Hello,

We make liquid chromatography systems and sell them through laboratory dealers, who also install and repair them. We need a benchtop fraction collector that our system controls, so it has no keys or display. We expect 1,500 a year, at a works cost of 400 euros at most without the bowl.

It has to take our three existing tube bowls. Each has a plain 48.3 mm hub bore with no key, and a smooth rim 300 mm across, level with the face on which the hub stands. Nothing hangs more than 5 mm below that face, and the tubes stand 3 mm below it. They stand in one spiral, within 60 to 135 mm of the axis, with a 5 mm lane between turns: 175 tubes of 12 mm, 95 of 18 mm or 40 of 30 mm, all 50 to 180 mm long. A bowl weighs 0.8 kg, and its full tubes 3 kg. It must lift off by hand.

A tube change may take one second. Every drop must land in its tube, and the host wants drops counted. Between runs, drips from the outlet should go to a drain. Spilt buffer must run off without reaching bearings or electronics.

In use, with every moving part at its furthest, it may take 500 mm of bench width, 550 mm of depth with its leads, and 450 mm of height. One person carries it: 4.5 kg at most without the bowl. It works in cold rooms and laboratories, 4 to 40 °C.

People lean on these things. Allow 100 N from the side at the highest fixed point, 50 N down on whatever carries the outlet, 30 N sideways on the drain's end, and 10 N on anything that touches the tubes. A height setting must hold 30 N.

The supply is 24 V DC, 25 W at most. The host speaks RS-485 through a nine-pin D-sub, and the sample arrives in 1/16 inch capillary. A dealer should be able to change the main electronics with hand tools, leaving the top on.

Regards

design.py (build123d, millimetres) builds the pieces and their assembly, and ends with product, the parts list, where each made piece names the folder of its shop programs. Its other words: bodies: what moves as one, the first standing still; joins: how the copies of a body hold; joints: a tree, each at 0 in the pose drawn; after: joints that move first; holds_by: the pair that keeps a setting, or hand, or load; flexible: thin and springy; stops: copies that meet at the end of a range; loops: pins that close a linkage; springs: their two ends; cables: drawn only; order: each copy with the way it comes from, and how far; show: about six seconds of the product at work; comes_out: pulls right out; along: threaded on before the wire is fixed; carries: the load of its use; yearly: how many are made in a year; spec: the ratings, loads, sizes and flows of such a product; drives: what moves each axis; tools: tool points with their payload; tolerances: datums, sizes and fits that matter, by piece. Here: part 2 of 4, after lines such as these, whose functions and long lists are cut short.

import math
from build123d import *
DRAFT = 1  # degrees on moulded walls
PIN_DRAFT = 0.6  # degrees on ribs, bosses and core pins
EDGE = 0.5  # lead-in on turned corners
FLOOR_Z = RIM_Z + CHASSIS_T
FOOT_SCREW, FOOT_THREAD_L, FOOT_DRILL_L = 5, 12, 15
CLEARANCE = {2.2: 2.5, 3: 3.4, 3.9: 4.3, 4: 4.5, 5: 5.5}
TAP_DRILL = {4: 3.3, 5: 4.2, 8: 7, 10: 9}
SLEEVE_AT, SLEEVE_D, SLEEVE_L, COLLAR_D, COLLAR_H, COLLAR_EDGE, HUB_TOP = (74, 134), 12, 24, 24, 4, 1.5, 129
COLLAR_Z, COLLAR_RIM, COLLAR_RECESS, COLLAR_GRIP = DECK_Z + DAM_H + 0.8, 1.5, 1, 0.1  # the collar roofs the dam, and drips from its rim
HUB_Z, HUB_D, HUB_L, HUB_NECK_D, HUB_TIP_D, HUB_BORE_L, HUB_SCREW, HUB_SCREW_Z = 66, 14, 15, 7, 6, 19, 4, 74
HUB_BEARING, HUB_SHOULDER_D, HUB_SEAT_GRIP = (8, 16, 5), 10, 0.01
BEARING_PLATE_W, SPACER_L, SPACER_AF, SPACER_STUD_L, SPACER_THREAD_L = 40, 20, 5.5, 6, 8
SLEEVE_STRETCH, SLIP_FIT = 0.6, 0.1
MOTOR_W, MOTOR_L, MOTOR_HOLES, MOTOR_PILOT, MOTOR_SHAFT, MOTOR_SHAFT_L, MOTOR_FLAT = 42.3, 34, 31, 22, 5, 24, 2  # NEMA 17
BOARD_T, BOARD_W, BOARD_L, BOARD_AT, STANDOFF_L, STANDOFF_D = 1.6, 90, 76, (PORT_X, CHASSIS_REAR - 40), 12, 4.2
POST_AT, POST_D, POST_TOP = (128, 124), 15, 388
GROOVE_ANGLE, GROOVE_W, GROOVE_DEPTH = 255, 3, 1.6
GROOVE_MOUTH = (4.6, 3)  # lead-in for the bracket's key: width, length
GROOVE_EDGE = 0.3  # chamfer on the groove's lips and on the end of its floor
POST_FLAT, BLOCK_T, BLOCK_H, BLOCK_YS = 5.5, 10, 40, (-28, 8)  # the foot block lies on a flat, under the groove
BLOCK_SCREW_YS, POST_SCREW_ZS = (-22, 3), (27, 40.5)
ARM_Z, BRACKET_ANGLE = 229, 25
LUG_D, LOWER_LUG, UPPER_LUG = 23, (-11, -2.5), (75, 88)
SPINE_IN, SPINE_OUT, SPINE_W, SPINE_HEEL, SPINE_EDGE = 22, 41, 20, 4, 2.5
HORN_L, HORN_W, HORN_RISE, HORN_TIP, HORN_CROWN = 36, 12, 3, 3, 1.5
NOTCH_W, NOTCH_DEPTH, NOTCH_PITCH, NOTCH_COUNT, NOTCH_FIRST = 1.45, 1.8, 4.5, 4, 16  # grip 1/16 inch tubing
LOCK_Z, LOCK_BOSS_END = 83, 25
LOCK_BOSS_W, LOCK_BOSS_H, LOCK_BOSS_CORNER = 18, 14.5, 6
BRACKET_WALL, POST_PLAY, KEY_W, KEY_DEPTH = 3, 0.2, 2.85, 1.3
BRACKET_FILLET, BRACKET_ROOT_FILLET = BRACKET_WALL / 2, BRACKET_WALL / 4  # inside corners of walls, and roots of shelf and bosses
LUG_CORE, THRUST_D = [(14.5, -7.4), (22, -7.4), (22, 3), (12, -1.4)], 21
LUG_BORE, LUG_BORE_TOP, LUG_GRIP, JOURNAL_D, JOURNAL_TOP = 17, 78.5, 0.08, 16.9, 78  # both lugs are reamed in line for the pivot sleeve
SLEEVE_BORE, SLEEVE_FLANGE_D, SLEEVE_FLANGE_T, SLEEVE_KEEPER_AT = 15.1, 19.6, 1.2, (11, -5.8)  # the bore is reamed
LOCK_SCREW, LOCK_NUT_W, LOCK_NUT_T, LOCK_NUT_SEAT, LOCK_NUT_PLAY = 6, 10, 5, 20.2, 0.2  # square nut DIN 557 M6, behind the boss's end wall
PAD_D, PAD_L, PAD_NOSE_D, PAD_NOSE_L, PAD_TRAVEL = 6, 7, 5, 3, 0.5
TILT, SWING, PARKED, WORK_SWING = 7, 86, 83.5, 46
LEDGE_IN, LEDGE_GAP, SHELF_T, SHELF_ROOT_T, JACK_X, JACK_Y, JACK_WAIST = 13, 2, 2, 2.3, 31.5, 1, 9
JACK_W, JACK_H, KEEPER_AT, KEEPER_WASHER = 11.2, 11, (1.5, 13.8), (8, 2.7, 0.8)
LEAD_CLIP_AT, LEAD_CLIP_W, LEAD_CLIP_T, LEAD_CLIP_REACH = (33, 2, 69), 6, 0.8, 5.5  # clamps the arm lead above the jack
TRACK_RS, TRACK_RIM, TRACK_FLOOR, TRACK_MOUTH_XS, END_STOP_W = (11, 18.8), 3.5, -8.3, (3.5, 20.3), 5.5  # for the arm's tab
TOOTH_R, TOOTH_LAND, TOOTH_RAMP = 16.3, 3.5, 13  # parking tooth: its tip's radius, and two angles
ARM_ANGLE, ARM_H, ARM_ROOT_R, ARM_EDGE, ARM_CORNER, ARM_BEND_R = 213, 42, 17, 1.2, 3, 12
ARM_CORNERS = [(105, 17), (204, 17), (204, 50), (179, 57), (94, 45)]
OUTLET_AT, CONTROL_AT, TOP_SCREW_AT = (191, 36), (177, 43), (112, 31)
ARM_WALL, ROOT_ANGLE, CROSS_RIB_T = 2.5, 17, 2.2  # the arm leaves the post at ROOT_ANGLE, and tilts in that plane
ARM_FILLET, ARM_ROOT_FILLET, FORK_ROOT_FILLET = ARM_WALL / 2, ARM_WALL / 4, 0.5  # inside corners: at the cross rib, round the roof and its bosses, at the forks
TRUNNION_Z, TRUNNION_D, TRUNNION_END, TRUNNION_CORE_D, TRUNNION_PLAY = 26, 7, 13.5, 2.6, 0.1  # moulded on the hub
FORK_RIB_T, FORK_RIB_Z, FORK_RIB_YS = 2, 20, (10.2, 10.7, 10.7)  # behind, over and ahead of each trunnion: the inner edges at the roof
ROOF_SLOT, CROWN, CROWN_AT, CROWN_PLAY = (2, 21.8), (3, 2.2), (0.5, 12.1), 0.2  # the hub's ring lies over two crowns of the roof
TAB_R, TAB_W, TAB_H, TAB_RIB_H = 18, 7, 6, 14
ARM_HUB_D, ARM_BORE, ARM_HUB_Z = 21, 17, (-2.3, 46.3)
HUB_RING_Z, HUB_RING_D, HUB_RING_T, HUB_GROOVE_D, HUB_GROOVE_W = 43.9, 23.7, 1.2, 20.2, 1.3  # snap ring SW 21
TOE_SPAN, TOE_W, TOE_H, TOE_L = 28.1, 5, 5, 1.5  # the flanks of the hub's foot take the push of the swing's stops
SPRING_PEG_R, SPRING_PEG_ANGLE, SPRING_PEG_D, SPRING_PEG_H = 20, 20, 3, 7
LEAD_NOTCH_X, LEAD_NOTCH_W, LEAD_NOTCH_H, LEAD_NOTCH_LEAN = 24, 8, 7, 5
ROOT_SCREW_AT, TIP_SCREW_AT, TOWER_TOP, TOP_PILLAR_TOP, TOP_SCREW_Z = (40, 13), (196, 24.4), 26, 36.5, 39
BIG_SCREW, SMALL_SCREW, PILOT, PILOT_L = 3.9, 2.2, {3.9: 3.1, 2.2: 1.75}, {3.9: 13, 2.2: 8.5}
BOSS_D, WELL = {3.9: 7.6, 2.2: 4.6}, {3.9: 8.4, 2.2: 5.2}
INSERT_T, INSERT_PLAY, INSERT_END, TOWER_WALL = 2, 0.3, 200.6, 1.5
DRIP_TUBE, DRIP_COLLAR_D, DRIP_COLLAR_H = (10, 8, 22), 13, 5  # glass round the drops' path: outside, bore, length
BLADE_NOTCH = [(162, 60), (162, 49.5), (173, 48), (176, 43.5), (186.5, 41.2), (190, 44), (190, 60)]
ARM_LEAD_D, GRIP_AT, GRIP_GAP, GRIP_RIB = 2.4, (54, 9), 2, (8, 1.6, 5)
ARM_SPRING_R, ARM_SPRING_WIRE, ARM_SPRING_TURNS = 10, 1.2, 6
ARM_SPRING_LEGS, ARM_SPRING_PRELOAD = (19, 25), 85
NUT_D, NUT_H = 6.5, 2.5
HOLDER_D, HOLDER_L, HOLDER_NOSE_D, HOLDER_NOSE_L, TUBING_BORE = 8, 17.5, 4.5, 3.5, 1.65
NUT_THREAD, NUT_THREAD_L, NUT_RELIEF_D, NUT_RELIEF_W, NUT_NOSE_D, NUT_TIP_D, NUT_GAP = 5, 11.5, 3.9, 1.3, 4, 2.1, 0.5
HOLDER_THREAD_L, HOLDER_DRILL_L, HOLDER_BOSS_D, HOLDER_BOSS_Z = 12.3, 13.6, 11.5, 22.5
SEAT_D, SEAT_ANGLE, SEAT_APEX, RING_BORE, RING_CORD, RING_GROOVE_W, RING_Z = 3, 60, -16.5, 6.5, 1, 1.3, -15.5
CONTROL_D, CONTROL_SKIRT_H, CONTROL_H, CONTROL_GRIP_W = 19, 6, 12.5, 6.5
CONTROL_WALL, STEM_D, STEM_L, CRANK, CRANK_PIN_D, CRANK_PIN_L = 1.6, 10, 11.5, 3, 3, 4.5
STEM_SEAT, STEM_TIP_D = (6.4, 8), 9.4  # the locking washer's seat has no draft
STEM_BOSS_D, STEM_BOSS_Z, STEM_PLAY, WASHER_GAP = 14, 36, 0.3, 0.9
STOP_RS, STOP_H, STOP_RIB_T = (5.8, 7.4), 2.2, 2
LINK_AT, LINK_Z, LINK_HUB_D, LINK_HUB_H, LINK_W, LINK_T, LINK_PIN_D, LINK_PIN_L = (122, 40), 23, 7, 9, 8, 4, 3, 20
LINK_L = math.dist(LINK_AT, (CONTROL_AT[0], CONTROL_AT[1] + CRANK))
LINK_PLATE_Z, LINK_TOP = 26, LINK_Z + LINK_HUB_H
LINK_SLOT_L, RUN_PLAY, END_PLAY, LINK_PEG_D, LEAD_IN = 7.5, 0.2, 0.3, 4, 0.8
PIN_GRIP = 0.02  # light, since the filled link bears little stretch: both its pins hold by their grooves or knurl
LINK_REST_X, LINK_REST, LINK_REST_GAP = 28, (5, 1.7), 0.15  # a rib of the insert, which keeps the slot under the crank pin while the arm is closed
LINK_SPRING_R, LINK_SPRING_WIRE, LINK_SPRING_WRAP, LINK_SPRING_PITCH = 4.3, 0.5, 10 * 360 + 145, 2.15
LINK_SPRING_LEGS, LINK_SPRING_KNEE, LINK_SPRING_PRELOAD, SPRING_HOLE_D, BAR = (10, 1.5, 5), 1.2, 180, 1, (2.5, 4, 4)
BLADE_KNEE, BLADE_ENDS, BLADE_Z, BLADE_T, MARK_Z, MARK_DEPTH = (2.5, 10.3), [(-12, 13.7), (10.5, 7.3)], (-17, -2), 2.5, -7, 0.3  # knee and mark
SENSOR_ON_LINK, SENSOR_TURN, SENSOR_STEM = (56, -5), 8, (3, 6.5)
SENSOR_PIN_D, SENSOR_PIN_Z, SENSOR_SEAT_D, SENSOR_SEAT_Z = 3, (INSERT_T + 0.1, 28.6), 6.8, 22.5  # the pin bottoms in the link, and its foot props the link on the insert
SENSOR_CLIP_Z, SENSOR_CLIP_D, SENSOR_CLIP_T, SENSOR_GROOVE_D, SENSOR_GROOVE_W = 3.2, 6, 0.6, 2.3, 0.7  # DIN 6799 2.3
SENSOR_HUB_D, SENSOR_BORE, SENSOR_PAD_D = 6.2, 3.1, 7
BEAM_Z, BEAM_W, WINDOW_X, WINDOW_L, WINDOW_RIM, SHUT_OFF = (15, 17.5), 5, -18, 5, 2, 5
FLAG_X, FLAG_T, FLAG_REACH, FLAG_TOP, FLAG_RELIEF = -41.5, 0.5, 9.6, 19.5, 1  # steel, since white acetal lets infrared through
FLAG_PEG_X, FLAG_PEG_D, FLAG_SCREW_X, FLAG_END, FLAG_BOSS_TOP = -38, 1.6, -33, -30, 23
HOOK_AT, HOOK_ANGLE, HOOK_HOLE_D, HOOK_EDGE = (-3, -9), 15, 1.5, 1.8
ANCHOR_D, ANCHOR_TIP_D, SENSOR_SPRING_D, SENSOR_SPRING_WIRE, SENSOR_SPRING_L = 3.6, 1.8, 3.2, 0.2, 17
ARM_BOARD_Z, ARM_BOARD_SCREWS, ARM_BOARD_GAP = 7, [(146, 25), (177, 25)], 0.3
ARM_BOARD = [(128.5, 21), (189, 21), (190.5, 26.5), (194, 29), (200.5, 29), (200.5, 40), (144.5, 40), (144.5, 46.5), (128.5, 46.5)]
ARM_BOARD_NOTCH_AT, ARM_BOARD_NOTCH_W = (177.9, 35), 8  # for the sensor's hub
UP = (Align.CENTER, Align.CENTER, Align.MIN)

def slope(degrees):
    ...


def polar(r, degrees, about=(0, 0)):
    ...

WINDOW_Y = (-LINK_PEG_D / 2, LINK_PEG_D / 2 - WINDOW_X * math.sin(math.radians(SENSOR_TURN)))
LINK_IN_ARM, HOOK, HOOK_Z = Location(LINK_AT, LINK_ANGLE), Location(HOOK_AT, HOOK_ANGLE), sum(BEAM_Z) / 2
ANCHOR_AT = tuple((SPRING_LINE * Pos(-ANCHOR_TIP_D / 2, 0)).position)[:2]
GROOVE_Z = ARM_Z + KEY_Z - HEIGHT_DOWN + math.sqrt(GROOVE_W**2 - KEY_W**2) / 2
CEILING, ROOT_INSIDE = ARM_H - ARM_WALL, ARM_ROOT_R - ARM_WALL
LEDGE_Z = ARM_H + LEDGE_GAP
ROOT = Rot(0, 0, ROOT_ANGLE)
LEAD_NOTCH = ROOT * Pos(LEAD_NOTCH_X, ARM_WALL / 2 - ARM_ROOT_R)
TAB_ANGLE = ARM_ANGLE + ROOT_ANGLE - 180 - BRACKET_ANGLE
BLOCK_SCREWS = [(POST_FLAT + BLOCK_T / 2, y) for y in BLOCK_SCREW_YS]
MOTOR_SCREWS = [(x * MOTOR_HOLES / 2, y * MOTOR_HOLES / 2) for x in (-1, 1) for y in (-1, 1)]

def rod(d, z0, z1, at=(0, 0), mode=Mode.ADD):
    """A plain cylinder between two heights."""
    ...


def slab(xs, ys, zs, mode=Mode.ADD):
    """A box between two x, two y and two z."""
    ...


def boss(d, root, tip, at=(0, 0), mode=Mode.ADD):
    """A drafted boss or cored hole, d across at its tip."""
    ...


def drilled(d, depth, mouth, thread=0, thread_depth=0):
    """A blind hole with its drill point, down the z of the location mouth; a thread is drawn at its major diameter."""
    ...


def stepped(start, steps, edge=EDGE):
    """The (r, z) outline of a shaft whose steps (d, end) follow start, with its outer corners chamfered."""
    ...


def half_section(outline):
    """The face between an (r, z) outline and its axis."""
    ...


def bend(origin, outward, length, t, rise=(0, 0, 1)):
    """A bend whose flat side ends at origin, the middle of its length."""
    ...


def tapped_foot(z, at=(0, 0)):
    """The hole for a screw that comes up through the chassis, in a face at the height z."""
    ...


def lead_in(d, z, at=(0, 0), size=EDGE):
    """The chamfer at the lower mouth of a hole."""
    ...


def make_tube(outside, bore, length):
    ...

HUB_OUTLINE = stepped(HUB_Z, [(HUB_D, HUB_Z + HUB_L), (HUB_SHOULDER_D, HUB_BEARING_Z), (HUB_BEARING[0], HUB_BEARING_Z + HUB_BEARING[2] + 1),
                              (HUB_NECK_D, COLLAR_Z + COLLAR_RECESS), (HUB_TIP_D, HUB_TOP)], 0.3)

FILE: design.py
def make_drive_hub():
    with BuildPart() as hub:
        revolve(half_section(HUB_OUTLINE), Axis.Z)
        drilled(MOTOR_SHAFT, HUB_BORE_L, Location((0, 0, HUB_Z), (180, 0, 0)))
        with Locations((0, 0, HUB_Z)):
            Cone(MOTOR_SHAFT / 2 + EDGE, MOTOR_SHAFT / 2, EDGE, align=UP, mode=Mode.SUBTRACT)
        with Locations(Location((0, 0, HUB_SCREW_Z), (0, 90, 0))):
            Cylinder(HUB_SCREW / 2, HUB_D, align=UP, mode=Mode.SUBTRACT)
    return hub.part


def make_bearing_plate():
    _, outside, width = HUB_BEARING
    with BuildPart() as plate:
        with BuildSketch():
            Rectangle(BEARING_PLATE_W, BEARING_PLATE_W)
            Circle((outside - HUB_SEAT_GRIP) / 2, mode=Mode.SUBTRACT)
            with Locations(*MOTOR_SCREWS):
                Circle(CLEARANCE[3] / 2, mode=Mode.SUBTRACT)
        extrude(amount=width)
    return plate.part


COLLAR_OUTLINE = [*stepped(0, [(COLLAR_D, COLLAR_H)], 0.2)[:2], *stepped(0, [(COLLAR_D, COLLAR_H)], COLLAR_EDGE)[2:]]
COLLAR_BORE = HUB_TIP_D - COLLAR_GRIP


def make_slot_collar():
    with BuildPart() as collar:
        revolve(half_section(COLLAR_OUTLINE), Axis.Z)
        rod(COLLAR_D - 2 * COLLAR_RIM, 0, COLLAR_RECESS, mode=Mode.SUBTRACT)
        rod(COLLAR_BORE, 0, COLLAR_H, mode=Mode.SUBTRACT)
    return collar.part


def make_drive_sleeve():
    return make_tube(SLEEVE_D, HUB_TIP_D - SLEEVE_STRETCH, SLEEVE_L)


# Post and bracket

POST_OUTLINE = stepped(FLOOR_Z, [(POST_D, POST_TOP)])
POST_FLAT_TOP = FLOOR_Z + BLOCK_H + 1
GROOVE_FLOOR_X, GROOVE_LIP_X = POST_D / 2 - GROOVE_DEPTH, math.sqrt(POST_D**2 - GROOVE_W**2) / 2 - GROOVE_EDGE
POST_SCREWS = [Location((POST_FLAT + BLOCK_T, 0, z), (0, 90, 0)) for z in POST_SCREW_ZS]


def groove_plan(grow, x):
    """The groove with its flared mouth, which runs out past the post's top."""
    mouth_w, mouth_l = GROOVE_MOUTH
    half, flare, throat, clear = GROOVE_W / 2, mouth_w - GROOVE_W / 2, POST_TOP - mouth_l, POST_TOP + mouth_l
    with BuildSketch(Plane.YZ.offset(x)) as plan:
        with BuildLine():
            Polyline((half, GROOVE_Z), (half, throat), (flare, clear), (-flare, clear), (-half, throat), (-half, GROOVE_Z))
            CenterArc((0, GROOVE_Z), half, 180, 180)
        make_face()
        if grow:
            offset(amount=grow, kind=Kind.INTERSECTION)
    return plan.sketch


def make_post():
    with BuildPart() as post:
        revolve(half_section(POST_OUTLINE), Axis.Z)
        extrude(groove_plan(0, GROOVE_FLOOR_X), amount=GROOVE_DEPTH, dir=(1, 0, 0), mode=Mode.SUBTRACT)

        # Chamfers along the groove's lips, and across the end of its floor
        loft([groove_plan(0, GROOVE_LIP_X), groove_plan(GROOVE_DEPTH, GROOVE_LIP_X + GROOVE_DEPTH)], ruled=True, mode=Mode.SUBTRACT)
        with BuildSketch(Plane.YZ.offset(GROOVE_FLOOR_X - GROOVE_EDGE)):
            with Locations((0, POST_TOP + GROOVE_EDGE)):
                SlotCenterToCenter(GROOVE_W, 2 * GROOVE_EDGE)
        extrude(amount=GROOVE_DEPTH + 2 * GROOVE_EDGE, taper=-45, mode=Mode.SUBTRACT)

        # Flat and holes for the foot block
        slab((POST_FLAT, POST_D), (-POST_D, POST_D), (FLOOR_Z, POST_FLAT_TOP), Mode.SUBTRACT)
        with Locations(POST_SCREWS):
            rod(FOOT_SCREW, -BLOCK_T - POST_D, 0, mode=Mode.SUBTRACT)
    return post.part


def make_post_foot():
    with BuildPart() as block:
        slab((POST_FLAT, POST_FLAT + BLOCK_T), BLOCK_YS, (FLOOR_Z, FLOOR_Z + BLOCK_H))
        with Locations(POST_SCREWS):
            rod(CLEARANCE[FOOT_SCREW], -BLOCK_T, 0, mode=Mode.SUBTRACT)
        for at in BLOCK_SCREWS:
            tapped_foot(FLOOR_Z, at)
    return block.part


def side_view(points, y=0):
    """A face of the bracket in its x and z; it extrudes toward the front."""
    with BuildSketch(Plane.XZ.offset(-y)) as view:
        Polygon(*points, align=None)
    return view.sketch


def box_view(xs, zs, y=0):
    return side_view([(xs[0], zs[0]), (xs[1], zs[0]), (xs[1], zs[1]), (xs[0], zs[1])], y)


# A screw and a wide washer keep the jack in the shelf, and a second pair the pivot sleeve's flange under the lug
FLANGE_FACE_Z = LOWER_LUG[0] - SLEEVE_FLANGE_T
KEEPERS = [Location((JACK_X + KEEPER_AT[0], JACK_Y + JACK_W / 2, LEDGE_Z + KEEPER_AT[1]), (-90, 0, 0)), Location((*SLEEVE_KEEPER_AT, FLANGE_FACE_Z), (180, 0, 0))]
LEAD_CLIP, LOCK_AXIS = Location(LEAD_CLIP_AT, (-90, 0, 0)), Location((0, 0, LOCK_Z), (90, 0, 0))


def pocket(view):
    """A drafted pocket from this floor to the rear, with its inside corners rounded."""
    with BuildPart() as room:
        extrude(view, amount=SPINE_W, dir=(0, 1, 0))
        draft(room.faces().filter_by(Axis.Y, reverse=True), Plane(view.center(), z_dir=(0, -1, 0)), PIN_DRAFT)
        fillet(room.edges() - room.faces().sort_by(Axis.Y)[-1].edges(), BRACKET_FILLET)
    return room.part


def bracket_pockets():
    """What the rear half of the mould cores out of the bracket."""
    w, low, high = BRACKET_WALL, LOWER_LUG, UPPER_LUG
    inner, outer, web = SPINE_IN + w, SPINE_OUT - w, w - SPINE_W / 2
    with BuildPart() as pockets:
        add(pocket(side_view([(inner, low[0] + w - 0.5), (outer, low[0] + SPINE_HEEL + w - 0.5), (outer, high[1] - w),
                              (LUG_D / 2, high[1] - w), (LUG_D / 2, high[0] + w), (inner, high[0] + w)], web)))

        # The jack's shelf and the two screw bosses, with their roots rounded; the screws' pilots, and the jack's seat
        with BuildSketch(Plane.YZ.offset(SPINE_IN)):
            with Locations((web, LEDGE_Z + SHELF_ROOT_T / 2)):
                Trapezoid(SHELF_ROOT_T, SPINE_W, 90 - PIN_DRAFT, rotation=-90, align=(Align.CENTER, Align.MIN))
        extrude(amount=SPINE_OUT - SPINE_IN, mode=Mode.SUBTRACT)
        fillet(pockets.edges(Select.LAST).filter_by(lambda e: e.center().Y < SPINE_W / 2 and abs(e.center().Z - LEDGE_Z) < w), BRACKET_ROOT_FILLET)
        with Locations(KEEPERS[0], LEAD_CLIP):
            boss(BOSS_D[SMALL_SCREW], -SPINE_W, 0, mode=Mode.SUBTRACT)
        fillet(pockets.edges(Select.LAST).filter_by(GeomType.CIRCLE).group_by(Axis.Y)[0], BRACKET_ROOT_FILLET)
        with Locations(KEEPERS[0], LEAD_CLIP):
            boss(PILOT[SMALL_SCREW] - 0.1, 0, -PILOT_L[SMALL_SCREW])
        seat = (JACK_WAIST + SLIP_FIT) / 2
        extrude(box_view((JACK_X - seat, JACK_X + seat), (LEDGE_Z - 1, LEDGE_Z + SHELF_T + 1), JACK_Y - JACK_WAIST / 2), amount=SPINE_W, dir=(0, 1, 0), taper=-PIN_DRAFT)

        # The coiled lead's way out, and the hollow of the tubing guide
        add(pocket(box_view((inner, outer), (low[0] - w, 0))))
        add(pocket(side_view([(w - HORN_L, high[0] + HORN_RISE + 2.3), (-LUG_D / 2, high[0] + w), (-LUG_D / 2, high[1] - w), (w - HORN_L, high[1] - w)], w - HORN_W / 2)))
    return pockets.part


def upper_bore(top):
    """The bore of the upper lug, less the key that runs in the post's groove."""
    with BuildPart() as bore:
        rod(POST_D + POST_PLAY, UPPER_LUG[0], top)
        with Locations(Rot(0, 0, GROOVE_ANGLE - BRACKET_ANGLE)):
            slab((POST_D / 2 - KEY_DEPTH, POST_D), (-KEY_W / 2, KEY_W / 2), (UPPER_LUG[0], top), Mode.SUBTRACT)
    return bore.part


def nut_slot(top):
    """The slot down which the lock's nut drops; the clamp's force presses the nut on its outer wall."""
    floor = LOCK_Z - (LOCK_NUT_W + LOCK_NUT_PLAY) / 2
    with BuildPart() as slot:
        with BuildSketch(Plane.XY.offset(floor)):
            with Locations((0, -LOCK_NUT_SEAT)):
                Rectangle(LOCK_NUT_W + LOCK_NUT_PLAY, LOCK_NUT_T + LOCK_NUT_PLAY, align=(Align.CENTER, Align.MIN))
        extrude(amount=top - floor, taper=-PIN_DRAFT)
    return slot.part


def lock_bore(end):
    """The way of the lock screw and the pad's room, whose step keeps the pad when the post is out."""
    with BuildPart() as bore:
        with Locations(LOCK_AXIS):
            boss(PAD_D + RUN_PLAY, end, POST_D / 2 + PAD_NOSE_L - PAD_TRAVEL)
            boss(PAD_NOSE_D + RUN_PLAY, LOCK_BOSS_END, POST_D / 4)
    return bore.part


def parking_tooth():
    """Swung outward, the arm's tab rides up the ramp, which tilts the arm, and falls in behind the square face."""
    face = -math.degrees(math.asin(TAB_W / 2 / TOOTH_R))
    ramp_end = face - TOOTH_LAND - TOOTH_RAMP
    return [polar(TOOTH_R, face), polar(TOOTH_R, face - TOOTH_LAND), polar(TRACK_RS[1] + EDGE, ramp_end), polar(TRACK_RS[1] + TRACK_RIM, ramp_end), (TRACK_RS[1] + TRACK_RIM, -TAB_W / 2)]


def track_window():
    """The far end of the track, open right through, and the room behind its end stop; as seen from below."""
    (inner, outer), flare = TRACK_RS, (LOWER_LUG[1] - LOWER_LUG[0]) * slope(PIN_DRAFT)
    with BuildSketch(Plane.XY.offset(LOWER_LUG[0])) as window:
        Circle(outer)
        with Locations(Rot(0, 0, TAB_ANGLE + PARKED)):
            Polygon(*parking_tooth(), align=None, mode=Mode.SUBTRACT)
        with Locations(Rot(0, 0, TAB_ANGLE + SWING) * Pos(0, TAB_W / 2 + flare)):
            Rectangle(4 * outer, 2 * outer, align=(Align.CENTER, Align.MIN))
            Rectangle(4 * outer, END_STOP_W, align=(Align.CENTER, Align.MIN), mode=Mode.SUBTRACT)
        with Locations((TRACK_MOUTH_XS[0] + EDGE, -EDGE)):
            Rectangle(outer + 3 * TRACK_RIM, outer + TRACK_RIM, align=(Align.MAX, Align.MIN), mode=Mode.INTERSECT)
        Circle(inner - END_PLAY, mode=Mode.SUBTRACT)
        fillet([v for v in window.vertices() if v.Y > 0 and v.X < TRACK_MOUTH_XS[0] / 2 and math.hypot(v.X, v.Y) < outer + 1], 0.4)
    return window.sketch


def lower_bore(bottom):
    """What one slide forms from below: the lower lug's bore, the core of its root, and the track's window."""
    low, high = LOWER_LUG
    with BuildSketch(Plane.XY.offset(low)) as core:
        Polygon(*LUG_CORE, align=None)
        fillet(core.vertices(), BRACKET_WALL / 2)
    with BuildPart() as bore:
        boss(POST_D + POST_PLAY, bottom, ARM_HUB_Z[0])
        for plan, top in (core.sketch, high - BRACKET_WALL), (track_window(), high + 1):
            extrude(plan, amount=top - low, dir=(0, 0, 1), taper=PIN_DRAFT)
            extrude(plan, amount=low - bottom, dir=(0, 0, -1))
    return bore.part


def track_blank():
    """The half disc behind the lower lug, out of which the track is cut."""
    r = TRACK_RS[1] + TRACK_RIM
    with BuildPart() as disc:
        extrude(box_view((-r - 1, r + 1), LOWER_LUG), amount=r + 1, dir=(0, 1, 0), taper=DRAFT)
        rod(2 * r, LOWER_LUG[0] - 1, 0, mode=Mode.INTERSECT)
    return disc.part


def track_mouth():
    """The near end of the track, open to the rear for the arm to come in; its wall stops the arm over the funnel."""
    heights = (TRACK_FLOOR - 1, 1)
    with BuildPart() as mouth:
        extrude(box_view(TRACK_MOUTH_XS, (TRACK_FLOOR, 0)), amount=TRACK_RS[1] + 2 * TRACK_RIM, dir=(0, 1, 0), taper=-PIN_DRAFT)
        rod(2 * TRACK_RS[0], *heights, mode=Mode.SUBTRACT)
        with Locations(Rot(0, 0, TAB_ANGLE)):
            slab((0, SPINE_OUT), (-SPINE_W, -TAB_W / 2), heights, Mode.SUBTRACT)
    return mouth.part


def bracket_moulding():
    """The bracket before its lugs are reamed."""
    w, low, high, r = BRACKET_WALL, LOWER_LUG, UPPER_LUG, LUG_D / 2
    crown = high[1] + HORN_CROWN
    with BuildPart() as bracket:
        with BuildSketch(Plane.XZ) as frame:
            Polygon((-r - 1, low[0]), (SPINE_IN + w, low[0]), (SPINE_OUT, low[0] + SPINE_HEEL), (SPINE_OUT, high[1]), (-r - 1, high[1]), (-r - 1, high[0]), (SPINE_IN, high[0]),
                    (SPINE_IN, LEDGE_Z + w), (LEDGE_IN, LEDGE_Z + w), (LEDGE_IN, LEDGE_Z), (SPINE_IN, LEDGE_Z), (SPINE_IN, low[1]), (-r - 1, low[1]), align=None)
            fillet([v for v in frame.vertices() if abs(v.X - SPINE_IN) < EDGE and v.Y < high[0] - w], BRACKET_FILLET)
            fillet(frame.vertices().sort_by_distance((SPINE_IN, high[0], 0))[0], BRACKET_ROOT_FILLET)  # the arm spring's leg lies in this corner
        extrude(amount=r + 1, both=True, taper=DRAFT)
        with BuildSketch() as plan:
            Circle(r)
            Rectangle(SPINE_OUT + 0.1, SPINE_W, align=(Align.MIN, Align.CENTER))
            fillet(plan.vertices().group_by(Axis.X)[-1].sort_by(Axis.Y)[0], SPINE_EDGE)
        extrude(amount=2 * high[1], both=True, mode=Mode.INTERSECT)

        # Tubing guide
        with BuildSketch(Plane.XZ) as horn:
            Polygon((-HORN_L, high[0] + HORN_RISE), (1 - r, high[0] + 0.3), (2 - r, high[0] + 0.3), (2 - r, high[1] - 0.3), (-r, crown), (-HORN_L, crown), align=None)
            fillet(horn.vertices().group_by(Axis.X)[0], HORN_TIP)
            with Locations([(-NOTCH_FIRST - k * NOTCH_PITCH, crown) for k in range(NOTCH_COUNT)]):
                Rectangle(NOTCH_W, 2 * NOTCH_DEPTH, mode=Mode.SUBTRACT)
        extrude(amount=HORN_W / 2, both=True, taper=DRAFT)

        # Track for the arm's tab, and the ring on which the arm's hub stands
        add(track_blank())
        add(track_mouth(), mode=Mode.SUBTRACT)
        rod(THRUST_D, low[1] - 1, ARM_HUB_Z[0])

        # Boss of the lock screw, and boss of the screw that keeps the pivot sleeve
        with BuildSketch(Plane(LOCK_AXIS).offset(LOCK_BOSS_END)):
            RectangleRounded(LOCK_BOSS_W, LOCK_BOSS_H, LOCK_BOSS_CORNER)
        extrude(amount=-LOCK_BOSS_END, taper=-PIN_DRAFT)
        add(nut_slot(LOCK_Z + LOCK_BOSS_H), mode=Mode.SUBTRACT)
        add(lock_bore(LOCK_BOSS_END), mode=Mode.SUBTRACT)
        with Locations(KEEPERS[1]):
            boss(BOSS_D[SMALL_SCREW], -2 * SLEEVE_FLANGE_T, 0)
            boss(PILOT[SMALL_SCREW] - 0.1, 0, -PILOT_L[SMALL_SCREW], mode=Mode.SUBTRACT)
        add(bracket_pockets(), mode=Mode.SUBTRACT)
        add(lower_bore(low[0] - 1), mode=Mode.SUBTRACT)
        add(upper_bore(LOCK_Z + LOCK_BOSS_H), mode=Mode.SUBTRACT)
    return bracket.part


LUG_MOUTH = Location((0, 0, LOWER_LUG[0]), (180, 0, 0))


def make_arm_bracket():
    with BuildPart() as bracket:
        add(bracket_moulding())
        drilled(LUG_BORE, LUG_BORE_TOP - LOWER_LUG[0], LUG_MOUTH)
    return bracket.part


# The sleeve is pressed into the lower lug up to its flange and enters the upper; it keeps arm and spring in the bracket when it is off the post
PIVOT_SLEEVE_OUTLINE = stepped(FLANGE_FACE_Z, [(SLEEVE_FLANGE_D, LOWER_LUG[0]), (LUG_BORE + LUG_GRIP, LOWER_LUG[1]), (JOURNAL_D, JOURNAL_TOP)], 0.3)


def make_pivot_sleeve():
    with BuildPart() as sleeve:
        revolve(half_section(PIVOT_SLEEVE_OUTLINE), Axis.Z)
        rod(SLEEVE_BORE, FLANGE_FACE_Z, JOURNAL_TOP, mode=Mode.SUBTRACT)
    return sleeve.part


PAD_OUTLINE = stepped(0, [(PAD_NOSE_D, PAD_NOSE_L), (PAD_D, PAD_L)], 0.2)


def make_lock_pad():
    with BuildPart() as pad:
        revolve(half_section(PAD_OUTLINE), Axis.Z)
    return pad.part


ARM_SPRING_Z = ARM_HUB_Z[1] + ARM_SPRING_WIRE / 2
ARM_SPRING_RISE = UPPER_LUG[0] - ARM_SPRING_WIRE / 2 - ARM_SPRING_Z
ARM_SPRING_START = ARM_ANGLE + SPRING_PEG_ANGLE - math.degrees(math.acos((ARM_SPRING_R + (ARM_SPRING_WIRE + SPRING_PEG_D) / 2 + 0.02) / SPRING_PEG_R))
SPINE_CORNER = (SPINE_IN + SPINE_W / 2 * slope(DRAFT), -SPINE_W / 2)
ARM_SPRING_END = BRACKET_ANGLE + math.degrees(math.atan2(SPINE_CORNER[1], SPINE_CORNER[0]) + math.acos((ARM_SPRING_R + ARM_SPRING_WIRE / 2) / math.hypot(*SPINE_CORNER)))
ARM_SPRING_WRAP = 360 * ARM_SPRING_TURNS + ARM_SPRING_START - ARM_SPRING_END


def coil_point(r, degrees, z, run, hand):
    """The point at run along the tangent of a coil; hand is 1 for right, -1 for left."""
    return (*polar(run, hand * (degrees + 90), polar(r, hand * degrees)), z)


ARM_SPRING_TIPS = [coil_point(ARM_SPRING_R, 0, 0, -ARM_SPRING_LEGS[0], -1), coil_point(ARM_SPRING_R, ARM_SPRING_WRAP, ARM_SPRING_RISE, ARM_SPRING_LEGS[1], -1)]


def wind(r, wire, wrap, rise, legs, hand):
    """A coil that starts on the x axis, with a level leg at each end."""
    turns = Edge.make_helix(rise * 360 / wrap, rise, r, lefthand=hand < 0)
    with BuildSketch(Plane.XZ) as section:
        with Locations((r, 0)):
            Circle(wire / 2)
    with BuildPart() as coil:
        sweep(section.sketch, turns, is_frenet=True)
        first, last = coil.faces().filter_by(GeomType.PLANE).sort_by(Axis.Z)
        extrude(first, amount=legs[0])
        extrude(last, amount=legs[1])
    return coil.part


def make_arm_spring():
    return wind(ARM_SPRING_R, ARM_SPRING_WIRE, ARM_SPRING_WRAP, ARM_SPRING_RISE, ARM_SPRING_LEGS, -1)


# Delivery arm

def arm_plan(inset):
    """The arm's outline at its rim: round about the post, kinked twice toward the tip."""
    first, last = ARM_CORNERS[0], ARM_CORNERS[-1]
    leave = [math.degrees(math.atan2(y, x) + way * math.acos(ARM_ROOT_R / math.hypot(x, y))) for (x, y), way in ((first, -1), (last, 1))]
    with BuildSketch() as plan:
        with BuildLine():
            Polyline(polar(ARM_ROOT_R, leave[0]), *ARM_CORNERS, polar(ARM_ROOT_R, leave[1]))
            ThreePointArc(polar(ARM_ROOT_R, leave[1]), polar(ARM_ROOT_R, 200), polar(ARM_ROOT_R, leave[0]))
        make_face()
        fillet([v for v in plan.vertices() if ARM_ROOT_R < v.X < ARM_CORNERS[1][0] - 1], ARM_BEND_R)
        fillet(plan.vertices().group_by(Axis.X)[-1], ARM_CORNER + 1)
        if inset:
            offset(amount=-inset)
    return plan.sketch


def arm_room():
    """The hollow of the arm, open below, less the cross rib that rests on the hub's toes and the forks for its trunnions."""
    with BuildPart() as room:
        extrude(arm_plan(ARM_WALL), amount=CEILING, dir=(0, 0, 1), taper=DRAFT)
        with BuildSketch():
            with Locations(ROOT * Pos(ROOT_INSIDE, 0)):
                Rectangle(CROSS_RIB_T, 2 * ARM_ROOT_R, align=(Align.MIN, Align.CENTER))
        extrude(amount=CEILING + 1, taper=-PIN_DRAFT, mode=Mode.SUBTRACT)
        fillet(room.edges(Select.NEW).filter_by_position(Axis.Z, 1, CEILING - 1), ARM_FILLET)
        fillet(room.edges().group_by(Axis.Z)[-1], ARM_ROOT_FILLET)
    with BuildPart() as forked:
        extrude(arm_plan(ARM_WALL), amount=CEILING, dir=(0, 0, 1), taper=DRAFT)
        add(ROOT * trunnion_forks(), mode=Mode.SUBTRACT)
        fillet(forked.edges(Select.NEW).filter_by(lambda e: e.length > TRUNNION_D), FORK_ROOT_FILLET)
        add(room.part, mode=Mode.INTERSECT)
    return forked.part


def arm_tab():
    """The tab under the root, with the rib that ties it to the wall. It runs in the bracket's track, and draws inward as the arm tilts."""
    inner = ROOT_INSIDE + RUN_PLAY
    with BuildPart() as tab:
        with BuildSketch(Plane.XZ):
            Polygon((-inner, 0), (-inner - TAB_H * slope(TILT), -TAB_H), (TAB_H * slope(DRAFT) - TAB_R, -TAB_H), (-TAB_R, 0), (-inner - 1, TAB_RIB_H), (-inner, TAB_RIB_H), align=None)
        extrude(amount=TAB_W, both=True)
        with BuildSketch(Plane.YZ):
            side = [(TAB_W / 2 - abs(z) * slope(DRAFT), z) for z in (-TAB_H, 0, TAB_RIB_H)]
            Polygon(*side, *[(-y, z) for y, z in reversed(side)], align=None)
        extrude(amount=2 * TAB_R, both=True, mode=Mode.INTERSECT)
    return tab.part


def roof_slot():
    """The room in the roof, round the hub."""
    with BuildPart() as slot:
        with BuildSketch(Plane.XY.offset(CEILING)):
            with Locations(ROOT * Pos(ROOF_SLOT[0] / 2, 0)):
                SlotCenterToCenter(*ROOF_SLOT)
        extrude(amount=ARM_WALL)
    return slot.part


def trunnion_forks():
    """Three ribs on each wall: the outer two take a trunnion between them from below, and the middle one stands on it."""
    flank = (TRUNNION_D + TRUNNION_PLAY + FORK_RIB_T) / 2 + (TRUNNION_Z - FORK_RIB_Z) * slope(PIN_DRAFT)
    with BuildPart() as forks:
        for x, y, foot in zip((-flank, 0, flank), FORK_RIB_YS, (FORK_RIB_Z, TRUNNION_Z + TRUNNION_D / 2, FORK_RIB_Z)):
            inner = y + (CEILING - foot) * slope(PIN_DRAFT)
            with BuildPart() as rib:
                with Locations((x, inner, foot)):
                    Box(FORK_RIB_T, ROOT_INSIDE - inner, CEILING + 1 - foot, align=(Align.CENTER, Align.MIN, Align.MIN))
                draft(rib.faces().filter_by(Axis.Z, reverse=True), Plane.XY.offset(foot), -PIN_DRAFT)
        mirror(about=Plane.XZ)
    return forks.part

def make_arm_shell():
    link_top = LINK_TOP + END_PLAY
    with BuildPart() as shell:
        extrude(arm_plan(0), amount=ARM_H, dir=(0, 0, 1), taper=DRAFT)
        fillet(shell.faces().sort_by(Axis.Z)[-1].edges(), ARM_EDGE)
        add(arm_room(), mode=Mode.SUBTRACT)
        with BuildSketch(Plane(LEAD_NOTCH * Rot(90, 0, 0))):
            Trapezoid(LEAD_NOTCH_W, LEAD_NOTCH_H, 90 - LEAD_NOTCH_LEAN, align=(Align.CENTER, Align.MIN))
        extrude(amount=ARM_WALL + 1, both=True, mode=Mode.SUBTRACT)

        # Root: the crowns under the hub's ring, the tab, and the spring's peg
        with BuildSketch(Plane.XY.offset(ARM_H)):
            with Locations(ROOT), Locations([(CROWN_AT[0], way * CROWN_AT[1]) for way in (-1, 1)]):
                Rectangle(*CROWN)
        extrude(amount=HUB_RING_Z - CROWN_PLAY - ARM_H, taper=DRAFT)
        add(ROOT * arm_tab())
        add(roof_slot(), mode=Mode.SUBTRACT)
        boss(SPRING_PEG_D, ARM_H - 1, ARM_H + SPRING_PEG_H, polar(SPRING_PEG_R, SPRING_PEG_ANGLE))

        # Screws of the insert
        for at, screw in (ROOT_SCREW_AT, BIG_SCREW), (TIP_SCREW_AT, SMALL_SCREW):
            boss(BOSS_D[screw], CEILING + 1, TOWER_TOP, at)
            boss(PILOT[screw] - 0.1, TOWER_TOP, TOWER_TOP + PILOT_L[screw], at, Mode.SUBTRACT)
        rod(WELL[BIG_SCREW] + 4, TOP_PILLAR_TOP, CEILING + 1, TOP_SCREW_AT)
        rod(WELL[BIG_SCREW], TOP_SCREW_Z, ARM_H, TOP_SCREW_AT, Mode.SUBTRACT)
        rod(CLEARANCE[BIG_SCREW], TOP_PILLAR_TOP, ARM_H, TOP_SCREW_AT, Mode.SUBTRACT)

        # Upper bearing of the link pin, bearing and stops of the sensor control, seat of the tubing holder
        boss(LINK_HUB_D, CEILING + 1, link_top, LINK_AT)
        rod(LINK_PIN_D + RUN_PLAY, link_top, CEILING, LINK_AT, Mode.SUBTRACT)
        lead_in(LINK_PIN_D + RUN_PLAY, link_top, LINK_AT, LEAD_IN)
        boss(STEM_BOSS_D, CEILING + 1, STEM_BOSS_Z, CONTROL_AT)
        rod(STEM_D + STEM_PLAY, STEM_BOSS_Z, ARM_H, CONTROL_AT, Mode.SUBTRACT)
        with BuildSketch(Plane.XY.offset(ARM_H)):
            with Locations(CONTROL_AT):
                Circle(STOP_RS[1])
                Circle(STOP_RS[0], mode=Mode.SUBTRACT)
            with Locations((CONTROL_AT[0], CONTROL_AT[1] - STOP_RIB_T / 2)):
                Rectangle(CONTROL_D, CONTROL_D, align=(Align.CENTER, Align.MIN), mode=Mode.SUBTRACT)
        extrude(amount=STOP_H)
        boss(HOLDER_BOSS_D, CEILING + 1, HOLDER_BOSS_Z, OUTLET_AT)
        boss(HOLDER_D + 0.1, ARM_H, ARM_H - HOLDER_L, OUTLET_AT, Mode.SUBTRACT)
        rod(HOLDER_NOSE_D + 0.5, HOLDER_BOSS_Z, ARM_H, OUTLET_AT, Mode.SUBTRACT)

        # Roots of the bosses
        roof = shell.faces().filter_by(Axis.Z).filter_by_position(Axis.Z, CEILING - 0.1, CEILING + 0.1).sort_by(SortBy.AREA)[-1]
        fillet([edge for wire in roof.inner_wires() for edge in wire.edges()], ARM_ROOT_FILLET)
    return shell.part


# Tilted right up, the arm's rear wall meets the foot of the hub
HUB_FOOT_R = ROOT_INSIDE * math.cos(math.radians(TILT)) - TRUNNION_Z * math.sin(math.radians(TILT))
TOE_X = ROOT_INSIDE + (TOE_SPAN / 2 - TOE_W) * slope(PIN_DRAFT)


def toe_gap(bottom):
    """The recess between the hub's two toes."""
    with BuildPart() as gap:
        with BuildSketch(Plane.XY.offset(TOE_H)):
            with Locations((TOE_X - TOE_L, 0)):
                Rectangle(2 * TOE_L, TOE_SPAN - 2 * TOE_W, align=(Align.MIN, Align.CENTER))
        extrude(amount=bottom - TOE_H, taper=-PIN_DRAFT)
    return gap.part


def hub_blank():
    """The hub without its bore; x runs along the arm's root."""
    low, high = ARM_HUB_Z
    r, groove = ARM_HUB_D / 2, HUB_GROOVE_D / 2
    with BuildPart() as hub:
        revolve(half_section([(HUB_FOOT_R, low), (HUB_FOOT_R, TOE_H / 2), (r, 2 * TOE_H), (r, HUB_RING_Z), (groove, HUB_RING_Z), (groove, HUB_RING_Z + HUB_GROOVE_W),
                              (r, HUB_RING_Z + HUB_GROOVE_W), (r, high - 0.3), (r - 0.3, high)]), Axis.Z)
        with Locations(Location((0, 0, TRUNNION_Z), (90, 0, 0))):
            add(make_pin(TRUNNION_D, 2 * TRUNNION_END).moved(Pos(0, 0, -TRUNNION_END)))
            for way in -1, 1:
                boss(TRUNNION_CORE_D, way * TRUNNION_END, way * r, mode=Mode.SUBTRACT)
        extrude(side_view([(0, 0), (TOE_X, 0), (TOE_X - TOE_H * slope(PIN_DRAFT), TOE_H), (0, TOE_H)]), amount=TOE_SPAN / 2, both=True, taper=PIN_DRAFT)
        fillet(hub.edges().filter_by(lambda e: e.center().X > TOE_X - EDGE and abs(e.center().Y) > TOE_SPAN / 2 - EDGE), ARM_FILLET)
        add(toe_gap(low), mode=Mode.SUBTRACT)
    return hub.part


def make_arm_hub():
    with BuildPart() as hub:
        add(hub_blank())
        rod(ARM_BORE, *ARM_HUB_Z, mode=Mode.SUBTRACT)
    return hub.part


PIN_SEAT_Z = LINK_Z + (LINK_HUB_H - LINK_PIN_L) / 2 - 1
TOP_PILOT_Z = TOP_SCREW_Z - 14


def make_arm_insert():
    with BuildPart() as insert:
        with BuildSketch() as floor:
            add(arm_plan(ARM_WALL + INSERT_PLAY))
            with Locations(ROOT * Pos(ROOT_INSIDE + CROSS_RIB_T + INSERT_PLAY, 0)):
                Rectangle(4 * ARM_ROOT_R, 4 * ARM_ROOT_R, align=(Align.MAX, Align.CENTER), mode=Mode.SUBTRACT)
            fillet(floor.vertices().sort_by(Axis.X)[:2], ARM_FILLET)
            with Locations((INSERT_END, OUTLET_AT[1])):
                Rectangle(ARM_WALL, 4 * ARM_ROOT_R, align=(Align.MIN, Align.CENTER), mode=Mode.SUBTRACT)
            Polygon(*BLADE_NOTCH, align=None, mode=Mode.SUBTRACT)
        extrude(amount=INSERT_T, dir=(0, 0, 1))

        # Collar of the drip tube
        boss(DRIP_COLLAR_D, 1, DRIP_COLLAR_H, OUTLET_AT)
        boss(DRIP_TUBE[0] + SLIP_FIT, DRIP_COLLAR_H, 0, OUTLET_AT, Mode.SUBTRACT)

        # Two screw wells, and the pillar for the screw that comes from above
        for at, screw in (ROOT_SCREW_AT, BIG_SCREW), (TIP_SCREW_AT, SMALL_SCREW):
            boss(WELL[screw] + 2 * TOWER_WALL, 1, TOWER_TOP, at)
            boss(WELL[screw], 0, TOWER_TOP - INSERT_T, at, Mode.SUBTRACT)
            rod(CLEARANCE[screw], 0, TOWER_TOP, at, Mode.SUBTRACT)
        boss(BOSS_D[BIG_SCREW], 1, TOP_PILLAR_TOP, TOP_SCREW_AT)
        boss(4, 0, TOP_PILOT_Z, TOP_SCREW_AT, Mode.SUBTRACT)
        rod(PILOT[BIG_SCREW], 0, TOP_PILLAR_TOP, TOP_SCREW_AT, Mode.SUBTRACT)

        # Pillar of the link, its rest, bar for its spring, anchor of the sensor spring, seats of the board
        boss(LINK_HUB_D, 1, LINK_Z, LINK_AT)
        boss(LINK_PIN_D + 0.3, 0, PIN_SEAT_Z - INSERT_T, LINK_AT, Mode.SUBTRACT)
        rod(LINK_PIN_D + RUN_PLAY, PIN_SEAT_Z, LINK_Z, LINK_AT, Mode.SUBTRACT)
        with BuildSketch(Plane.XY.offset(LINK_PLATE_Z + LINK_T)):
            with Locations(LINK_IN_ARM * Pos(LINK_REST_X, LINK_W / 2 + LINK_REST_GAP + LINK_REST[1] / 2)):
                SlotOverall(*LINK_REST)
        extrude(amount=1 - LINK_PLATE_Z - LINK_T, taper=-PIN_DRAFT)
        with BuildSketch(Plane.XY.offset(INSERT_T)):
            with Locations((LINK_AT[0] - LINK_SPRING_R - LINK_SPRING_WIRE / 2, TOP_SCREW_AT[1])):
                Rectangle(*BAR[:2], align=(Align.MAX, Align.CENTER))
        extrude(amount=BAR[2], taper=PIN_DRAFT)
        boss(ANCHOR_D, 1, HOOK_Z - SENSOR_SPRING_D / 2, ANCHOR_AT)
        boss(ANCHOR_TIP_D, HOOK_Z - SENSOR_SPRING_D / 2, HOOK_Z + SENSOR_SPRING_D, ANCHOR_AT)
        for at in ARM_BOARD_SCREWS:
            boss(BOSS_D[SMALL_SCREW], 1, ARM_BOARD_Z, at)
            rod(PILOT[SMALL_SCREW], 0, ARM_BOARD_Z, at, Mode.SUBTRACT)

        # Two ribs pinch the arm lead
        with BuildSketch(Plane.XY.offset(INSERT_T)):
            with Locations(Location(GRIP_AT, ROOT_ANGLE)), GridLocations(0, GRIP_GAP + GRIP_RIB[1], 1, 2):
                SlotOverall(*GRIP_RIB[:2])
        extrude(amount=GRIP_RIB[2], taper=PIN_DRAFT)
    return insert.part


ARM_BOARD_HOLES = [(ANCHOR_AT, ANCHOR_D + 3 * ARM_BOARD_GAP), *[(at, CLEARANCE[SMALL_SCREW]) for at in ARM_BOARD_SCREWS]]


def make_arm_board():
    with BuildPart() as board:
        with BuildSketch() as outline:
            Polygon(*ARM_BOARD, align=None)
            fillet(outline.vertices(), 1)
            with Locations((OUTLET_AT[0], OUTLET_AT[1] + DRIP_TUBE[0] / 2)):
                SlotCenterToCenter(DRIP_TUBE[0], DRIP_TUBE[0] + 2 * ARM_BOARD_GAP, rotation=90, mode=Mode.SUBTRACT)
            with Locations((ARM_BOARD_NOTCH_AT[0], ARM_BOARD_NOTCH_AT[1] + ARM_BOARD_NOTCH_W / 2)):
                SlotCenterToCenter(ARM_BOARD_NOTCH_W, ARM_BOARD_NOTCH_W, rotation=90, mode=Mode.SUBTRACT)
            for at, d in ARM_BOARD_HOLES:
                with Locations(at):
                    Circle(d / 2, mode=Mode.SUBTRACT)
        extrude(amount=BOARD_T)
    return board.part


def make_sensor_control():
    r, roof = CONTROL_D / 2, CONTROL_SKIRT_H - CONTROL_WALL
    with BuildPart() as knob:
        revolve(half_section([(r, 0), (r, 1.2), (r - 1, CONTROL_SKIRT_H)]), Axis.Z)
        fillet(knob.edges().sort_by(Axis.Z)[-1], 1)
        with BuildSketch(Plane.XY.offset(CONTROL_SKIRT_H)):
            SlotOverall(CONTROL_D - 4, CONTROL_GRIP_W, rotation=90)
        extrude(amount=CONTROL_H - CONTROL_SKIRT_H, taper=6 * DRAFT)
        fillet(knob.faces().sort_by(Axis.Z)[-1].edges(), 1.5)
        Cone(r - CONTROL_WALL, r - CONTROL_WALL - 0.5, roof, align=UP, mode=Mode.SUBTRACT)
        with BuildSketch(Plane.XY.offset(roof)):
            Rectangle(r - CONTROL_WALL + 0.2, STOP_RIB_T + 2 * (roof - STOP_H) * slope(PIN_DRAFT), align=(Align.MIN, Align.CENTER))
        extrude(amount=0.5 - roof, taper=PIN_DRAFT)
        revolve(half_section([(STEM_TIP_D / 2, -STEM_L), (STEM_D / 2, -STEM_SEAT[1]), (STEM_D / 2, -STEM_SEAT[0]), (STEM_D / 2 + (roof + STEM_SEAT[0]) * slope(PIN_DRAFT), roof)]), Axis.Z)
        with BuildSketch(Plane.XY.offset(-STEM_L)):
            Circle(STEM_D / 2 - CONTROL_WALL)
            with Locations((0, CRANK - CRANK_PIN_D / 2 - 0.3)):
                Rectangle(STEM_D, STEM_D, align=(Align.CENTER, Align.MIN), mode=Mode.SUBTRACT)
        extrude(amount=STEM_L + roof, taper=PIN_DRAFT, mode=Mode.SUBTRACT)
        boss(2, roof, CONTROL_H - 2, (0, -1), Mode.SUBTRACT)
        boss(CRANK_PIN_D - 0.05, -STEM_L, -STEM_L - CRANK_PIN_L, (0, CRANK))
        chamfer(knob.faces().sort_by(Axis.Z)[0].edges(), EDGE)
    return knob.part


# The link spring is a left-hand coil, which presses the link toward its rest and so takes the play out of the slot
LINK_SPRING_IN_ARM = Location((*LINK_AT, INSERT_T + LINK_SPRING_WIRE / 2), 180)
LINK_SPRING_RISE = LINK_SPRING_PITCH * LINK_SPRING_WRAP / 360
LINK_SPRING_TIPS = [coil_point(LINK_SPRING_R, 0, 0, -LINK_SPRING_LEGS[0], -1),
                    coil_point(LINK_SPRING_R, LINK_SPRING_WRAP, LINK_SPRING_RISE + LINK_SPRING_KNEE + LINK_SPRING_LEGS[2], LINK_SPRING_LEGS[1] + LINK_SPRING_KNEE, -1)]


def make_link_spring():
    knee = coil_point(LINK_SPRING_R, LINK_SPRING_WRAP, LINK_SPRING_RISE + LINK_SPRING_KNEE, LINK_SPRING_LEGS[1], -1)
    with BuildPart() as spring:
        add(wind(LINK_SPRING_R, LINK_SPRING_WIRE, LINK_SPRING_WRAP, LINK_SPRING_RISE, LINK_SPRING_LEGS, -1))
        revolve(spring.faces().filter_by(GeomType.PLANE).sort_by(Axis.Z)[-1], Axis(knee, (*polar(-1, -LINK_SPRING_WRAP), 0)), 90)
        extrude(spring.faces().filter_by(GeomType.PLANE).sort_by(Axis.Z)[-1], amount=LINK_SPRING_LEGS[2])
    return spring.part


# The groove of the pin sets the sensor's end play
SENSOR_FOOT, SENSOR_TOP = SENSOR_CLIP_Z + SENSOR_CLIP_T, SENSOR_SEAT_Z - END_PLAY


def make_sensor_link():
    tip = tuple((LINK_IN_ARM.inverse() * LINK_SPRING_IN_ARM * Pos(*LINK_SPRING_TIPS[1])).position)[:2]
    peg, top = (SENSOR_ON_LINK[0] + WINDOW_X, SENSOR_ON_LINK[1]), LINK_PLATE_Z + LINK_T
    with BuildPart() as link:
        with BuildSketch(Plane.XY.offset(LINK_PLATE_Z)):
            Polygon((0, 0), peg, SENSOR_ON_LINK, (SENSOR_ON_LINK[0], 0), align=None)
            offset(amount=LINK_W / 2)
            with Locations((LINK_L - CRANK / 2, 0)):
                SlotOverall(LINK_SLOT_L, CRANK_PIN_D + RUN_PLAY, mode=Mode.SUBTRACT)
        extrude(amount=LINK_T)
        chamfer(link.faces().sort_by(Axis.Z)[-1].inner_wires()[0].edges(), LEAD_IN)
        rod(SPRING_HOLE_D, LINK_PLATE_Z, top, tip, Mode.SUBTRACT)
        rod(LINK_HUB_D, LINK_Z, LINK_TOP)
        rod(LINK_PIN_D - PIN_GRIP, LINK_Z, LINK_TOP, mode=Mode.SUBTRACT)

        # The blind seat of the sensor's pin, and the peg that limits the sensor's turn
        boss(SENSOR_SEAT_D, LINK_PLATE_Z, SENSOR_SEAT_Z, SENSOR_ON_LINK)
        rod(SENSOR_PIN_D - PIN_GRIP, SENSOR_SEAT_Z, SENSOR_PIN_Z[1], SENSOR_ON_LINK, Mode.SUBTRACT)
        lead_in(SENSOR_PIN_D, SENSOR_SEAT_Z, SENSOR_ON_LINK, 0.3)
        boss(LINK_PEG_D - 0.06, LINK_PLATE_Z, BEAM_Z[0], peg)
    return link.part


SENSOR_PIN_OUTLINE = stepped(SENSOR_PIN_Z[0], [(SENSOR_PIN_D, SENSOR_PIN_Z[1])], 0.3)


def make_sensor_pin():
    """Its upper end is knurled, for the link."""
    with BuildPart() as pin:
        revolve(half_section(SENSOR_PIN_OUTLINE), Axis.Z)
        rod(SENSOR_PIN_D, SENSOR_CLIP_Z, SENSOR_CLIP_Z + SENSOR_GROOVE_W, mode=Mode.SUBTRACT)
        rod(SENSOR_GROOVE_D, SENSOR_CLIP_Z, SENSOR_CLIP_Z + SENSOR_GROOVE_W)
    return pin.part


def wings():
    """For each wing of the blade its place, with x from the knee outward, and its length."""
    return [(Location(BLADE_KNEE, math.degrees(math.atan2(y - BLADE_KNEE[1], x - BLADE_KNEE[0]))), math.dist((x, y), BLADE_KNEE)) for x, y in BLADE_ENDS]


def blade_reliefs():
    """The room above the wings, where they pass under the arm; the wall between is the stem."""
    with BuildPart() as reliefs:
        for (place, length), stem in zip(wings(), SENSOR_STEM):
            with BuildSketch(Plane.XY.offset(BLADE_Z[1])):
                with Locations(place * Pos(stem, 0)):
                    Rectangle(length, BLADE_T + 0.4, align=(Align.MIN, Align.CENTER))
            extrude(amount=BEAM_Z[0] - BLADE_Z[1], taper=-SHUT_OFF)
    return reliefs.part


BEAM_END, FLAG_Z = FLAG_X + 1.5 * FLAG_T, BEAM_Z[0] - FLAG_T


def sensor_blank():
    """The sensor without its bore."""
    low, high = BEAM_Z
    far, near = WINDOW_Y
    (rear, _), (front, _) = wings()
    neck = [stem - (low - BLADE_Z[1]) * slope(SHUT_OFF) - 0.2 for stem in SENSOR_STEM]
    with BuildPart() as sensor:
        with BuildSketch(Plane.XY.offset(low)):
            for place, length in wings():
                with Locations(place * Pos(length / 2, 0)):
                    SlotCenterToCenter(length, BLADE_T)
        extrude(amount=BLADE_Z[0] - low, taper=PIN_DRAFT)
        add(blade_reliefs(), mode=Mode.SUBTRACT)

        # The step that is set level with the rims of the tubes
        with BuildSketch(Plane.XY.offset(BLADE_Z[0])):
            with Locations(rear * Pos(BLADE_T, (low - BLADE_Z[0]) * slope(PIN_DRAFT) + MARK_DEPTH - BLADE_T / 2)):
                Rectangle(-FLAG_X, BLADE_T, align=(Align.MIN, Align.MAX))
        extrude(amount=MARK_Z - BLADE_Z[0], taper=PIN_DRAFT, mode=Mode.SUBTRACT)

        # Shelf from the stem to the pivot, the beam with its window for the link's peg, and the spring's eye
        with BuildSketch(Plane.XY.offset(low)):
            corners = [place * Pos(run, side * BLADE_T / 2) for place, run in ((front, neck[1]), (rear, neck[0])) for side in (-1, 1)]
            Polygon((SENSOR_PAD_D / 2, 0), *[tuple(c.position)[:2] for c in corners], (-SENSOR_PAD_D / 2, near + WINDOW_RIM),
                    (WINDOW_X - WINDOW_L, near + WINDOW_RIM), (WINDOW_X - 2 * WINDOW_L, BEAM_W / 2), (BEAM_END, BEAM_W / 2), (BEAM_END, -BEAM_W / 2),
                    (WINDOW_X - 2 * WINDOW_L, -BEAM_W / 2), (WINDOW_X - WINDOW_L, far - WINDOW_RIM), (0, far - WINDOW_RIM), align=None)
            Circle(SENSOR_PAD_D / 2)
            with Locations((WINDOW_X, far)):
                Rectangle(WINDOW_L, near - far, align=(Align.CENTER, Align.MIN), mode=Mode.SUBTRACT)
            with Locations(HOOK * Pos(0, -HOOK_EDGE)):
                Rectangle(2 * HOOK_EDGE, -HOOK_AT[1], align=(Align.CENTER, Align.MIN))
            with Locations(HOOK_AT):
                Circle(HOOK_HOLE_D / 2, mode=Mode.SUBTRACT)
        extrude(amount=high - low, dir=(0, 0, 1))

        # The hub reaches down toward the blade, so that a tube's push hardly cocks it; a peg and a screw boss take the flag
        boss(SENSOR_HUB_D, high, SENSOR_TOP)
        boss(SENSOR_HUB_D, low, SENSOR_FOOT)
        rod(FLAG_PEG_D, low - 2 * FLAG_T, low, (FLAG_PEG_X, 0))
        boss(BOSS_D[SMALL_SCREW], high, FLAG_BOSS_TOP, (FLAG_SCREW_X, 0))
        boss(PILOT[SMALL_SCREW] - 0.1, low, FLAG_BOSS_TOP, (FLAG_SCREW_X, 0), Mode.SUBTRACT)
    return sensor.part


def make_tube_sensor():
    with BuildPart() as sensor:
        add(sensor_blank())
        rod(SENSOR_BORE, SENSOR_FOOT, SENSOR_TOP, mode=Mode.SUBTRACT)
    return sensor.part


def flag_foot():
    """The flat of the flag that lies under the sensor's beam."""
    with BuildSketch() as foot:
        with Locations((BEAM_END, 0)):
            Rectangle(FLAG_END - BEAM_END, BEAM_W, align=(Align.MIN, Align.CENTER))
        for x, d in (FLAG_PEG_X, FLAG_PEG_D + SLIP_FIT), (FLAG_SCREW_X, CLEARANCE[SMALL_SCREW]):
            with Locations((x, 0)):
                Circle(d / 2, mode=Mode.SUBTRACT)
    return foot.sketch


def flag_vane():
    """Its upright, which shuts the light barrier: x along the sensor's y, and y up."""
    bent, clear = FLAG_Z + 2 * FLAG_T, BEAM_W / 2 + FLAG_RELIEF
    with BuildSketch() as vane:
        Polygon((-BEAM_W / 2, bent), (clear, bent), (clear, FLAG_Z), (FLAG_REACH, FLAG_Z), (FLAG_REACH, FLAG_TOP), (-BEAM_W / 2, FLAG_TOP), align=None)
    return vane.sketch


def make_sensor_flag():
    with BuildPart() as flag:
        extrude(Plane.XY.offset(FLAG_Z) * flag_foot(), amount=FLAG_T, dir=(0, 0, 1))
        bend((BEAM_END, 0, FLAG_Z), (-1, 0, 0), BEAM_W, FLAG_T)
        extrude(Plane.YZ.offset(FLAG_X - FLAG_T / 2) * flag_vane(), amount=FLAG_T, dir=(1, 0, 0))
    return flag.part


def make_sensor_spring():
    return make_tube(SENSOR_SPRING_D, SENSOR_SPRING_D - 2 * SENSOR_SPRING_WIRE, SENSOR_SPRING_L)


HOLDER_OUTLINE = stepped(-HOLDER_L - HOLDER_NOSE_L, [(HOLDER_NOSE_D, -HOLDER_L), (HOLDER_D, 0)], 0.3)


def make_tubing_holder():
    with BuildPart() as holder:
        revolve(half_section(HOLDER_OUTLINE), Axis.Z)
        rod(HOLDER_D, RING_Z - RING_GROOVE_W / 2, RING_Z + RING_GROOVE_W / 2, mode=Mode.SUBTRACT)
        rod(RING_BORE, RING_Z - RING_GROOVE_W / 2, RING_Z + RING_GROOVE_W / 2)
        drilled(TAP_DRILL[NUT_THREAD], HOLDER_DRILL_L, Pos(0, 0, 0), NUT_THREAD, HOLDER_THREAD_L)
        with Locations((0, 0, SEAT_APEX)):
            Cone(0, SEAT_D / 2, SEAT_D / 2 / slope(SEAT_ANGLE / 2), align=UP, mode=Mode.SUBTRACT)
        rod(TUBING_BORE, -HOLDER_L - HOLDER_NOSE_L, 0, mode=Mode.SUBTRACT)
    return holder.part


# The nut's cone wedges into the holder's seat and closes on the tubing
NUT_OUTLINE = [*[(d / 2, SEAT_APEX + d / 2 / slope(SEAT_ANGLE / 2)) for d in (NUT_TIP_D, NUT_NOSE_D)],
               *stepped(NUT_GAP - NUT_THREAD_L, [(NUT_THREAD, NUT_GAP), (NUT_D, NUT_GAP + NUT_H)])]
NUT_TIP_Z = NUT_OUTLINE[0][1]


def make_tubing_nut():
    with BuildPart() as nut:
        revolve(half_section(NUT_OUTLINE), Axis.Z)
        rod(NUT_D, NUT_GAP - NUT_RELIEF_W, NUT_GAP, mode=Mode.SUBTRACT)
        rod(NUT_RELIEF_D, NUT_GAP - NUT_RELIEF_W, NUT_GAP)
        rod(TUBING_BORE, NUT_TIP_Z, NUT_GAP + NUT_H, mode=Mode.SUBTRACT)
    return nut.part
